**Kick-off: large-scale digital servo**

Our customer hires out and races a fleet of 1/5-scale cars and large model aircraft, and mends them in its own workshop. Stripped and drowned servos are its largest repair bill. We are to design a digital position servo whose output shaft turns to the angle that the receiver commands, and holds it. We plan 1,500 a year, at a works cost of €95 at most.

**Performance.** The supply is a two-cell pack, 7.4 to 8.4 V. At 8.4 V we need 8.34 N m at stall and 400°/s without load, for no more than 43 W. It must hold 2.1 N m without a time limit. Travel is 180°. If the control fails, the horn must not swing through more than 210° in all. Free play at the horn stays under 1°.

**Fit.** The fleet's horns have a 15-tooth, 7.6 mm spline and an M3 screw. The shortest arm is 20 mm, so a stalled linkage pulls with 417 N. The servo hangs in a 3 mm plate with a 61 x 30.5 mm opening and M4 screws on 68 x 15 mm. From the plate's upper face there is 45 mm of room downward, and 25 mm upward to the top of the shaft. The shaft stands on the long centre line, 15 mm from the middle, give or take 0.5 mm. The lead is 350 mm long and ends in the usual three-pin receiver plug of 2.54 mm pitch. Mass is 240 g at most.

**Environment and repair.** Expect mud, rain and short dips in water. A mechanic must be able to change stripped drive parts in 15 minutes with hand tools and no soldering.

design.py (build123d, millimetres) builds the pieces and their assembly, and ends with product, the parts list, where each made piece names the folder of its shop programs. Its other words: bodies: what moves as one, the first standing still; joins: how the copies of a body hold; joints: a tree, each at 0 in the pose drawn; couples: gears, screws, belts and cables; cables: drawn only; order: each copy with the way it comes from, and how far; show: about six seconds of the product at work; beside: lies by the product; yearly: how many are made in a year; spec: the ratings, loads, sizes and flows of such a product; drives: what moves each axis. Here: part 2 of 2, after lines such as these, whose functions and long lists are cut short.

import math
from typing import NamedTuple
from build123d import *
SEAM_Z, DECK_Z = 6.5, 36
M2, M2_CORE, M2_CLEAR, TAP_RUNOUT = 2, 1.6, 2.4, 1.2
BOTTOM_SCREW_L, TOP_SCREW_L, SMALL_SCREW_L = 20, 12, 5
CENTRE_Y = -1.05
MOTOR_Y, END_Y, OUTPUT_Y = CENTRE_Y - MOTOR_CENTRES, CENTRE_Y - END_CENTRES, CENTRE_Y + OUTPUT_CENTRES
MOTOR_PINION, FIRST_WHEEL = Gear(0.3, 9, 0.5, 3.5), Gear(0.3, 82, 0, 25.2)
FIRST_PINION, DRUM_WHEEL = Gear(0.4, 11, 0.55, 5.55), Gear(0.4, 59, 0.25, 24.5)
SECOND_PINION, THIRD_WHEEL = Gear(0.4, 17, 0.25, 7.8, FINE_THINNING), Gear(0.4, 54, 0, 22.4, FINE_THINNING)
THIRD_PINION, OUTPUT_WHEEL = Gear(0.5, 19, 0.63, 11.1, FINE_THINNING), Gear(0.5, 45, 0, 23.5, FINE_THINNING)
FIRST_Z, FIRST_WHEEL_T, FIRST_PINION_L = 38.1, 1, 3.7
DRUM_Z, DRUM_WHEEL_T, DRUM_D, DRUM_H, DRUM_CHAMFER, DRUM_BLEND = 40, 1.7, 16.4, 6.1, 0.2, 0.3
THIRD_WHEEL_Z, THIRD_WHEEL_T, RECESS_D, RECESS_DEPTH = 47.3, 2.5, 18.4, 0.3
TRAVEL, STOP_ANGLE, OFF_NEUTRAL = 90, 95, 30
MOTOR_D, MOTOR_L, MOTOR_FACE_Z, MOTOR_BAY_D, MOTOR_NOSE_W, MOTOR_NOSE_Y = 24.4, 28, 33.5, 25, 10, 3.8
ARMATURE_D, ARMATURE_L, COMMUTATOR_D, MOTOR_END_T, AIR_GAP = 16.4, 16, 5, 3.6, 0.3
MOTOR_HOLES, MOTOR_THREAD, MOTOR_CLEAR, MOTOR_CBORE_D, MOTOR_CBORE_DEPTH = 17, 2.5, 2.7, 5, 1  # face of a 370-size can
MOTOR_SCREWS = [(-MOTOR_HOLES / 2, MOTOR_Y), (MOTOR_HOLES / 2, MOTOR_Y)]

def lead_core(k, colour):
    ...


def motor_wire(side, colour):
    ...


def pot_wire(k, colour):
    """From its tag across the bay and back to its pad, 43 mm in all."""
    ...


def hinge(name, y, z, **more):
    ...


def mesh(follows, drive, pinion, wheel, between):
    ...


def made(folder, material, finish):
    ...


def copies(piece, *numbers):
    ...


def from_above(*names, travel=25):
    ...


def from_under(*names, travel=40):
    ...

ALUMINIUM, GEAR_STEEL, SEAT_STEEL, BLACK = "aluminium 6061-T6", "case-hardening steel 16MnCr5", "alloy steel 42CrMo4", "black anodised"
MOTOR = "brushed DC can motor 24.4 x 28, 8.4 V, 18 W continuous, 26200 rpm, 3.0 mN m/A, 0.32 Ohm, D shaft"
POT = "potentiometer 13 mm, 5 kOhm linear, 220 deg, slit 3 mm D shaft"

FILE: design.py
B696, MR128 = "ball bearing 696ZZ 6 x 15 x 5", "ball bearing MR128ZZ 8 x 12 x 3.5"

product = {
    "name": "Large-scale digital servo, top cover off",
    "yearly": 1500,
    "pieces": {
        "Middle case": made("middle_case", ALUMINIUM, BLACK),
        "Bottom cover": made("bottom_cover", ALUMINIUM, BLACK),
        "Top cover": made("top_cover", ALUMINIUM, BLACK),
        "Centre bush": made("centre_bush", SEAT_STEEL, "steel"),
        "End bush": made("end_bush", "brass C360", "brass"),
        "Pin seat": made("pin_seat", SEAT_STEEL, "steel"),
        "Motor pinion": made("motor_pinion", GEAR_STEEL, "steel"),
        "First wheel": made("first_wheel", GEAR_STEEL, "steel"),
        "First pinion": made("first_pinion", GEAR_STEEL, "steel"),
        "Drum wheel": made("drum_wheel", GEAR_STEEL, "steel"),
        "Second pinion": made("second_pinion", GEAR_STEEL, "steel"),
        "Third wheel": made("third_wheel", GEAR_STEEL, "steel"),
        "Third pinion": made("third_pinion", GEAR_STEEL, "steel"),
        "Output gear": made("output_gear", GEAR_STEEL, "steel"),  # under 5 microns of nickel, since the spline gets wet
        "Retainer": made("retainer", "stainless steel 304", "stainless steel"),
        "Pot pad": made("pot_pad", "foam", "black foam"),
        "Control board": made("control_board", "FR4", "green plastic"),
        "Insulator": made("insulator", "PET", "white plastic"),
        "Grommet": made("grommet", "rubber NBR", "black rubber"),
        "Motor can": {"bought": MOTOR, "finish": "zinc steel", "material": "steel", "grams": 36,
                      "threads": [{"male": False, "d": MOTOR_THREAD, "pitch": 0.45, "from": [x, 0, 0], "to": [x, 0, AIR_GAP - MOTOR_END_T]} for x, _ in MOTOR_SCREWS]},
        "Motor rotor": {"bought": MOTOR, "finish": "copper", "material": "steel", "grams": 15},
        "Pot body": {"bought": POT, "finish": "blue plastic", "material": "PBT-GF30", "grams": 1.3},
        "Pot shaft": {"bought": POT, "finish": "brass", "material": "brass", "grams": 0.4},
        "Lower inner ring": {"bought": B696, "finish": "steel", "material": "steel", "grams": 1.1},
        "Lower outer ring": {"bought": B696, "finish": "steel", "material": "steel", "grams": 2.8},
        "Upper inner ring": {"bought": MR128, "finish": "chrome", "material": "steel", "grams": 0.35},
        "Upper outer ring": {"bought": MR128, "finish": "chrome", "material": "steel", "grams": 0.7},
        "Centre pin": {"bought": "dowel pin 2.515 x 18, hardened to 60 HRC and ground", "finish": "steel", "material": "bearing steel 100Cr6"},
        "End pin": {"bought": "dowel pin 2 m6 x 11.5, hardened to 60 HRC and ground", "finish": "steel", "material": "bearing steel 100Cr6"},
        "Stop pin": {"bought": "slotted spring pin ISO 8752 3 x 6", "finish": "blackened steel", "material": "spring steel"},
        "Centre shim": {"bought": "shim washer 2.6 x 3.8 x 0.2, hardened", "finish": "steel", "material": "steel"},
        "End shim": {"bought": "shim washer 2.1 x 3.8 x 0.2, hardened", "finish": "steel", "material": "steel"},
        "Shaft seal": {"bought": "ORING 7.5x1.2", "finish": "black rubber", "material": "rubber NBR"},
        "Case seal": {"bought": "O-ring 48 x 0.6 NBR 50 Shore A, stretched round the lip", "finish": "black rubber", "material": "rubber NBR"},
        "Bottom screw": {"bought": "pan head screw JIS B 1111 M2 x 20, A2", "finish": "stainless steel", "material": "stainless steel 304",
                         "threads": [{"male": True, "d": M2, "pitch": 0.4, "from": [0, 0, 0], "to": [0, 0, -BOTTOM_SCREW_L]}]},
        "Top screw": {"bought": "ISO7045 M2x12", "finish": "stainless steel", "material": "stainless steel 304"},
        "Small screw": {"bought": "ISO7045 M2x5"},
        "Motor screw": {"bought": "ISO7380 M2.5x4", "finish": "blackened steel"},
        "Plug": {"bought": "JR plug, 3 pins at 2.54, DC supply 8.4 V and signal, on its 350 mm 22 AWG lead", "finish": "black plastic", "material": "PA6", "grams": 0.6},
    },
    "bodies": {
        "case": ["Middle case-1"],
        "output": ["Output gear-1", "Stop pin-1", "Pot shaft-1", "Lower inner ring-1", "Upper inner ring-1", "Upper outer ring-1", "Shaft seal-1"],
        "third gear": ["Third wheel-1", "Third pinion-1"],
        "drum gear": ["Drum wheel-1", "Second pinion-1"],
        "first gear": ["First wheel-1", "First pinion-1"],
        "rotor": ["Motor rotor-1", "Motor pinion-1"],
    },
    "joins": [
        ["Centre pin-1", "Pin seat-1", "press"], ["Pin seat-1", "Middle case-1", "press"], ["Lower outer ring-1", "Middle case-1", "press"],
        ["First pinion-1", "First wheel-1", "press"], ["Second pinion-1", "Drum wheel-1", "press"], ["Third pinion-1", "Third wheel-1", "press"],
        ["Stop pin-1", "Output gear-1", "press"], ["Centre bush-1", "Top cover-1", "press"], ["End bush-1", "Top cover-1", "press"],
        ["Motor pinion-1", "Motor rotor-1", "glue"], ["End pin-1", "Middle case-1", "glue"],  # retaining compound; the pinion's flat carries the torque
        # These two rings are stretched on, and are squeezed only once the top cover is on
        ["Shaft seal-1", "Output gear-1", "press"], ["Case seal-2", "Middle case-1", "press"],
        ["Insulator-1", "Bottom cover-1", "glue"], ["Pot pad-1", "Retainer-1", "glue"],
    ],
    "joints": [
        hinge("output", OUTPUT_Y, DECK_Z, range=[-TRAVEL - OFF_NEUTRAL, TRAVEL - OFF_NEUTRAL]),
        hinge("third gear", CENTRE_Y, THIRD_WHEEL_Z),
        hinge("drum gear", END_Y, DRUM_Z + DRUM_H),
        hinge("first gear", CENTRE_Y, FIRST_Z + FIRST_WHEEL_T),
        hinge("rotor", MOTOR_Y, MOTOR_FACE_Z),
    ],
    "couples": [
        mesh("third gear", "output", THIRD_PINION, OUTPUT_WHEEL, ["Third pinion-1", "Output gear-1"]),
        mesh("drum gear", "third gear", SECOND_PINION, THIRD_WHEEL, ["Second pinion-1", "Third wheel-1"]),
        mesh("first gear", "drum gear", FIRST_PINION, DRUM_WHEEL, ["First pinion-1", "Drum wheel-1"]),
        mesh("rotor", "first gear", MOTOR_PINION, FIRST_WHEEL, ["Motor pinion-1", "First wheel-1"]),
    ],
    # The bridge chops the motor's current, to 11 A at most: 33 mN m x 367.6 give 8.34 N m even at an efficiency of 0.69 (0.85 with fresh grease).
    # The limit is trimmed to that torque on the test bench. A stall then takes 11 A x 11 A x 0.35 Ohm = 42 W: pulses of 46%, 5.0 A from the supply.
    # 26200 rpm give 428 degrees a second. Holding 2.1 N m takes 2.8 A and makes 3 W: the case warms by 22 K, and the winding by 36 K more.
    "drives": [{"joint": "output", "by": ["Motor can-1", "Motor rotor-1"], "rated": 2.1, "peak": 8.34, "speed": 400, "brake": False}],
    # +BATT, 7.4 to 8.4 V from the receiver's two-cell pack, 5.1 A at most: red and brown cores -> J1 -> bridge Q1 to Q4, shunt R3; C7 smooths the pulses.
    # +3V3, 20 mA from regulator U2: controller U1, current amplifier U5 and the potentiometer.
    # Motor, 11 A at most: U1 -> gate drivers U3, U4 -> bridge -> M1 -> red and black wires. Potentiometer: RV1 -> red, yellow and green wires -> U1's ADC.
    # Command pulses: orange core -> J1 -> U1. There is no brake or stop button.
    # U5 gives 0.1 V/A to U1's comparator, which ends a pulse at the limit in hardware. U1's program keeps current x duty under 5.1 A,
    # falls back to 2.8 A when its sum of the winding's heat says so (after 10 s of stall from cold), and cuts the bridge if the command stops.
    "cables": [
        lead_core(-1, "brown"), lead_core(0, "red"), lead_core(1, "orange"),
        motor_wire(-1, "red"), motor_wire(1, "black"),
        pot_wire(-1, "red"), pot_wire(0, "yellow"), pot_wire(1, "green"),
    ],
    # Every screw goes in with threadlocker; teeth, pins and seals are greased. Board, potentiometer, lead and grommet are wired and tested
    # on the bench, and go in as one harness; only the motor's two tags, which lie in the open, are soldered in the case.
    "order": [
        {"put": ["Middle case-1"]},
        from_above("Lower outer ring-1", "Lower inner ring-1"),
        {"group": "pin", "steps": [{"put": ["Pin seat-1"]}, from_above("Centre pin-1", travel=6)]},
        from_above("@pin"),
        from_above("End pin-1"),
        {"group": "motor", "steps": [{"put": ["Motor can-1", "Motor rotor-1"]}, from_above("Motor pinion-1", travel=6)]},
        from_under("@motor"),
        from_above(*copies("Motor screw", 1, 2)),
        from_under("Pot body-1", "Pot shaft-1"),
        {"group": "retainer", "steps": [{"put": ["Retainer-1"]}, from_above("Pot pad-1", travel=5)]},
        from_under("@retainer"),
        from_under(*copies("Small screw", 1, 2)),
        from_under("Case seal-1", travel=10),
        from_under("Control board-1", travel=25),
        from_under("Grommet-1", travel=10),  # with silicone sealant in the notches and where the seal crosses it
        from_above("Plug-1"),
        from_under(*copies("Small screw", 3, 4), travel=15),
        {"group": "bottom", "steps": [{"put": ["Bottom cover-1"]}, from_above("Insulator-1", travel=10)]},
        from_under("@bottom", travel=10),
        from_under(*copies("Bottom screw", 1, 2, 3, 4), travel=25),
        from_above("Case seal-2"),
        {"group": "first", "steps": [{"put": ["First wheel-1"]}, from_above("First pinion-1", travel=5)]},
        from_above("@first"),
        from_above("End shim-1"),
        {"group": "drum", "steps": [{"put": ["Drum wheel-1"]}, from_above("Second pinion-1", travel=5)]},
        from_above("@drum"),
        {"group": "shaft", "steps": [{"put": ["Output gear-1"]}, from_above("Stop pin-1", travel=22)]},
        from_above("@shaft"),  # the potentiometer is first set by its slit; the journal slides in without force, and leads the socket onto the flat
        from_above("Centre shim-1"),
        {"group": "third", "steps": [{"put": ["Third pinion-1"]}, from_above("Third wheel-1", travel=5)]},
        from_above("@third"),
        from_above("Upper inner ring-1", "Upper outer ring-1", travel=15),
        from_above("Shaft seal-1", travel=12),
        {"group": "top", "steps": [{"put": ["Top cover-1"]}, from_under("Centre bush-1", "End bush-1", travel=20)]},
        from_above("@top"),
        from_above(*copies("Top screw", 1, 2, 3, 4)),
    ],
    "beside": ["Top cover-1", *copies("Top screw", 1, 2, 3, 4)],
    "show": [
        {"move": {"output": TRAVEL - OFF_NEUTRAL}, "seconds": 1.2},
        {"move": {"output": -TRAVEL - OFF_NEUTRAL}, "seconds": 2.6},
        {"move": {"output": -OFF_NEUTRAL}, "seconds": 1.4},
        {"move": {"output": 0}, "seconds": 0.8},
    ],
    "spec": {"grams": 225, "volts": 8.4, "watts": 43, "loads": [{"joint": "output", "newton_metres": 8.34}], "mates": [["Output gear-1", "M3"]]},
}
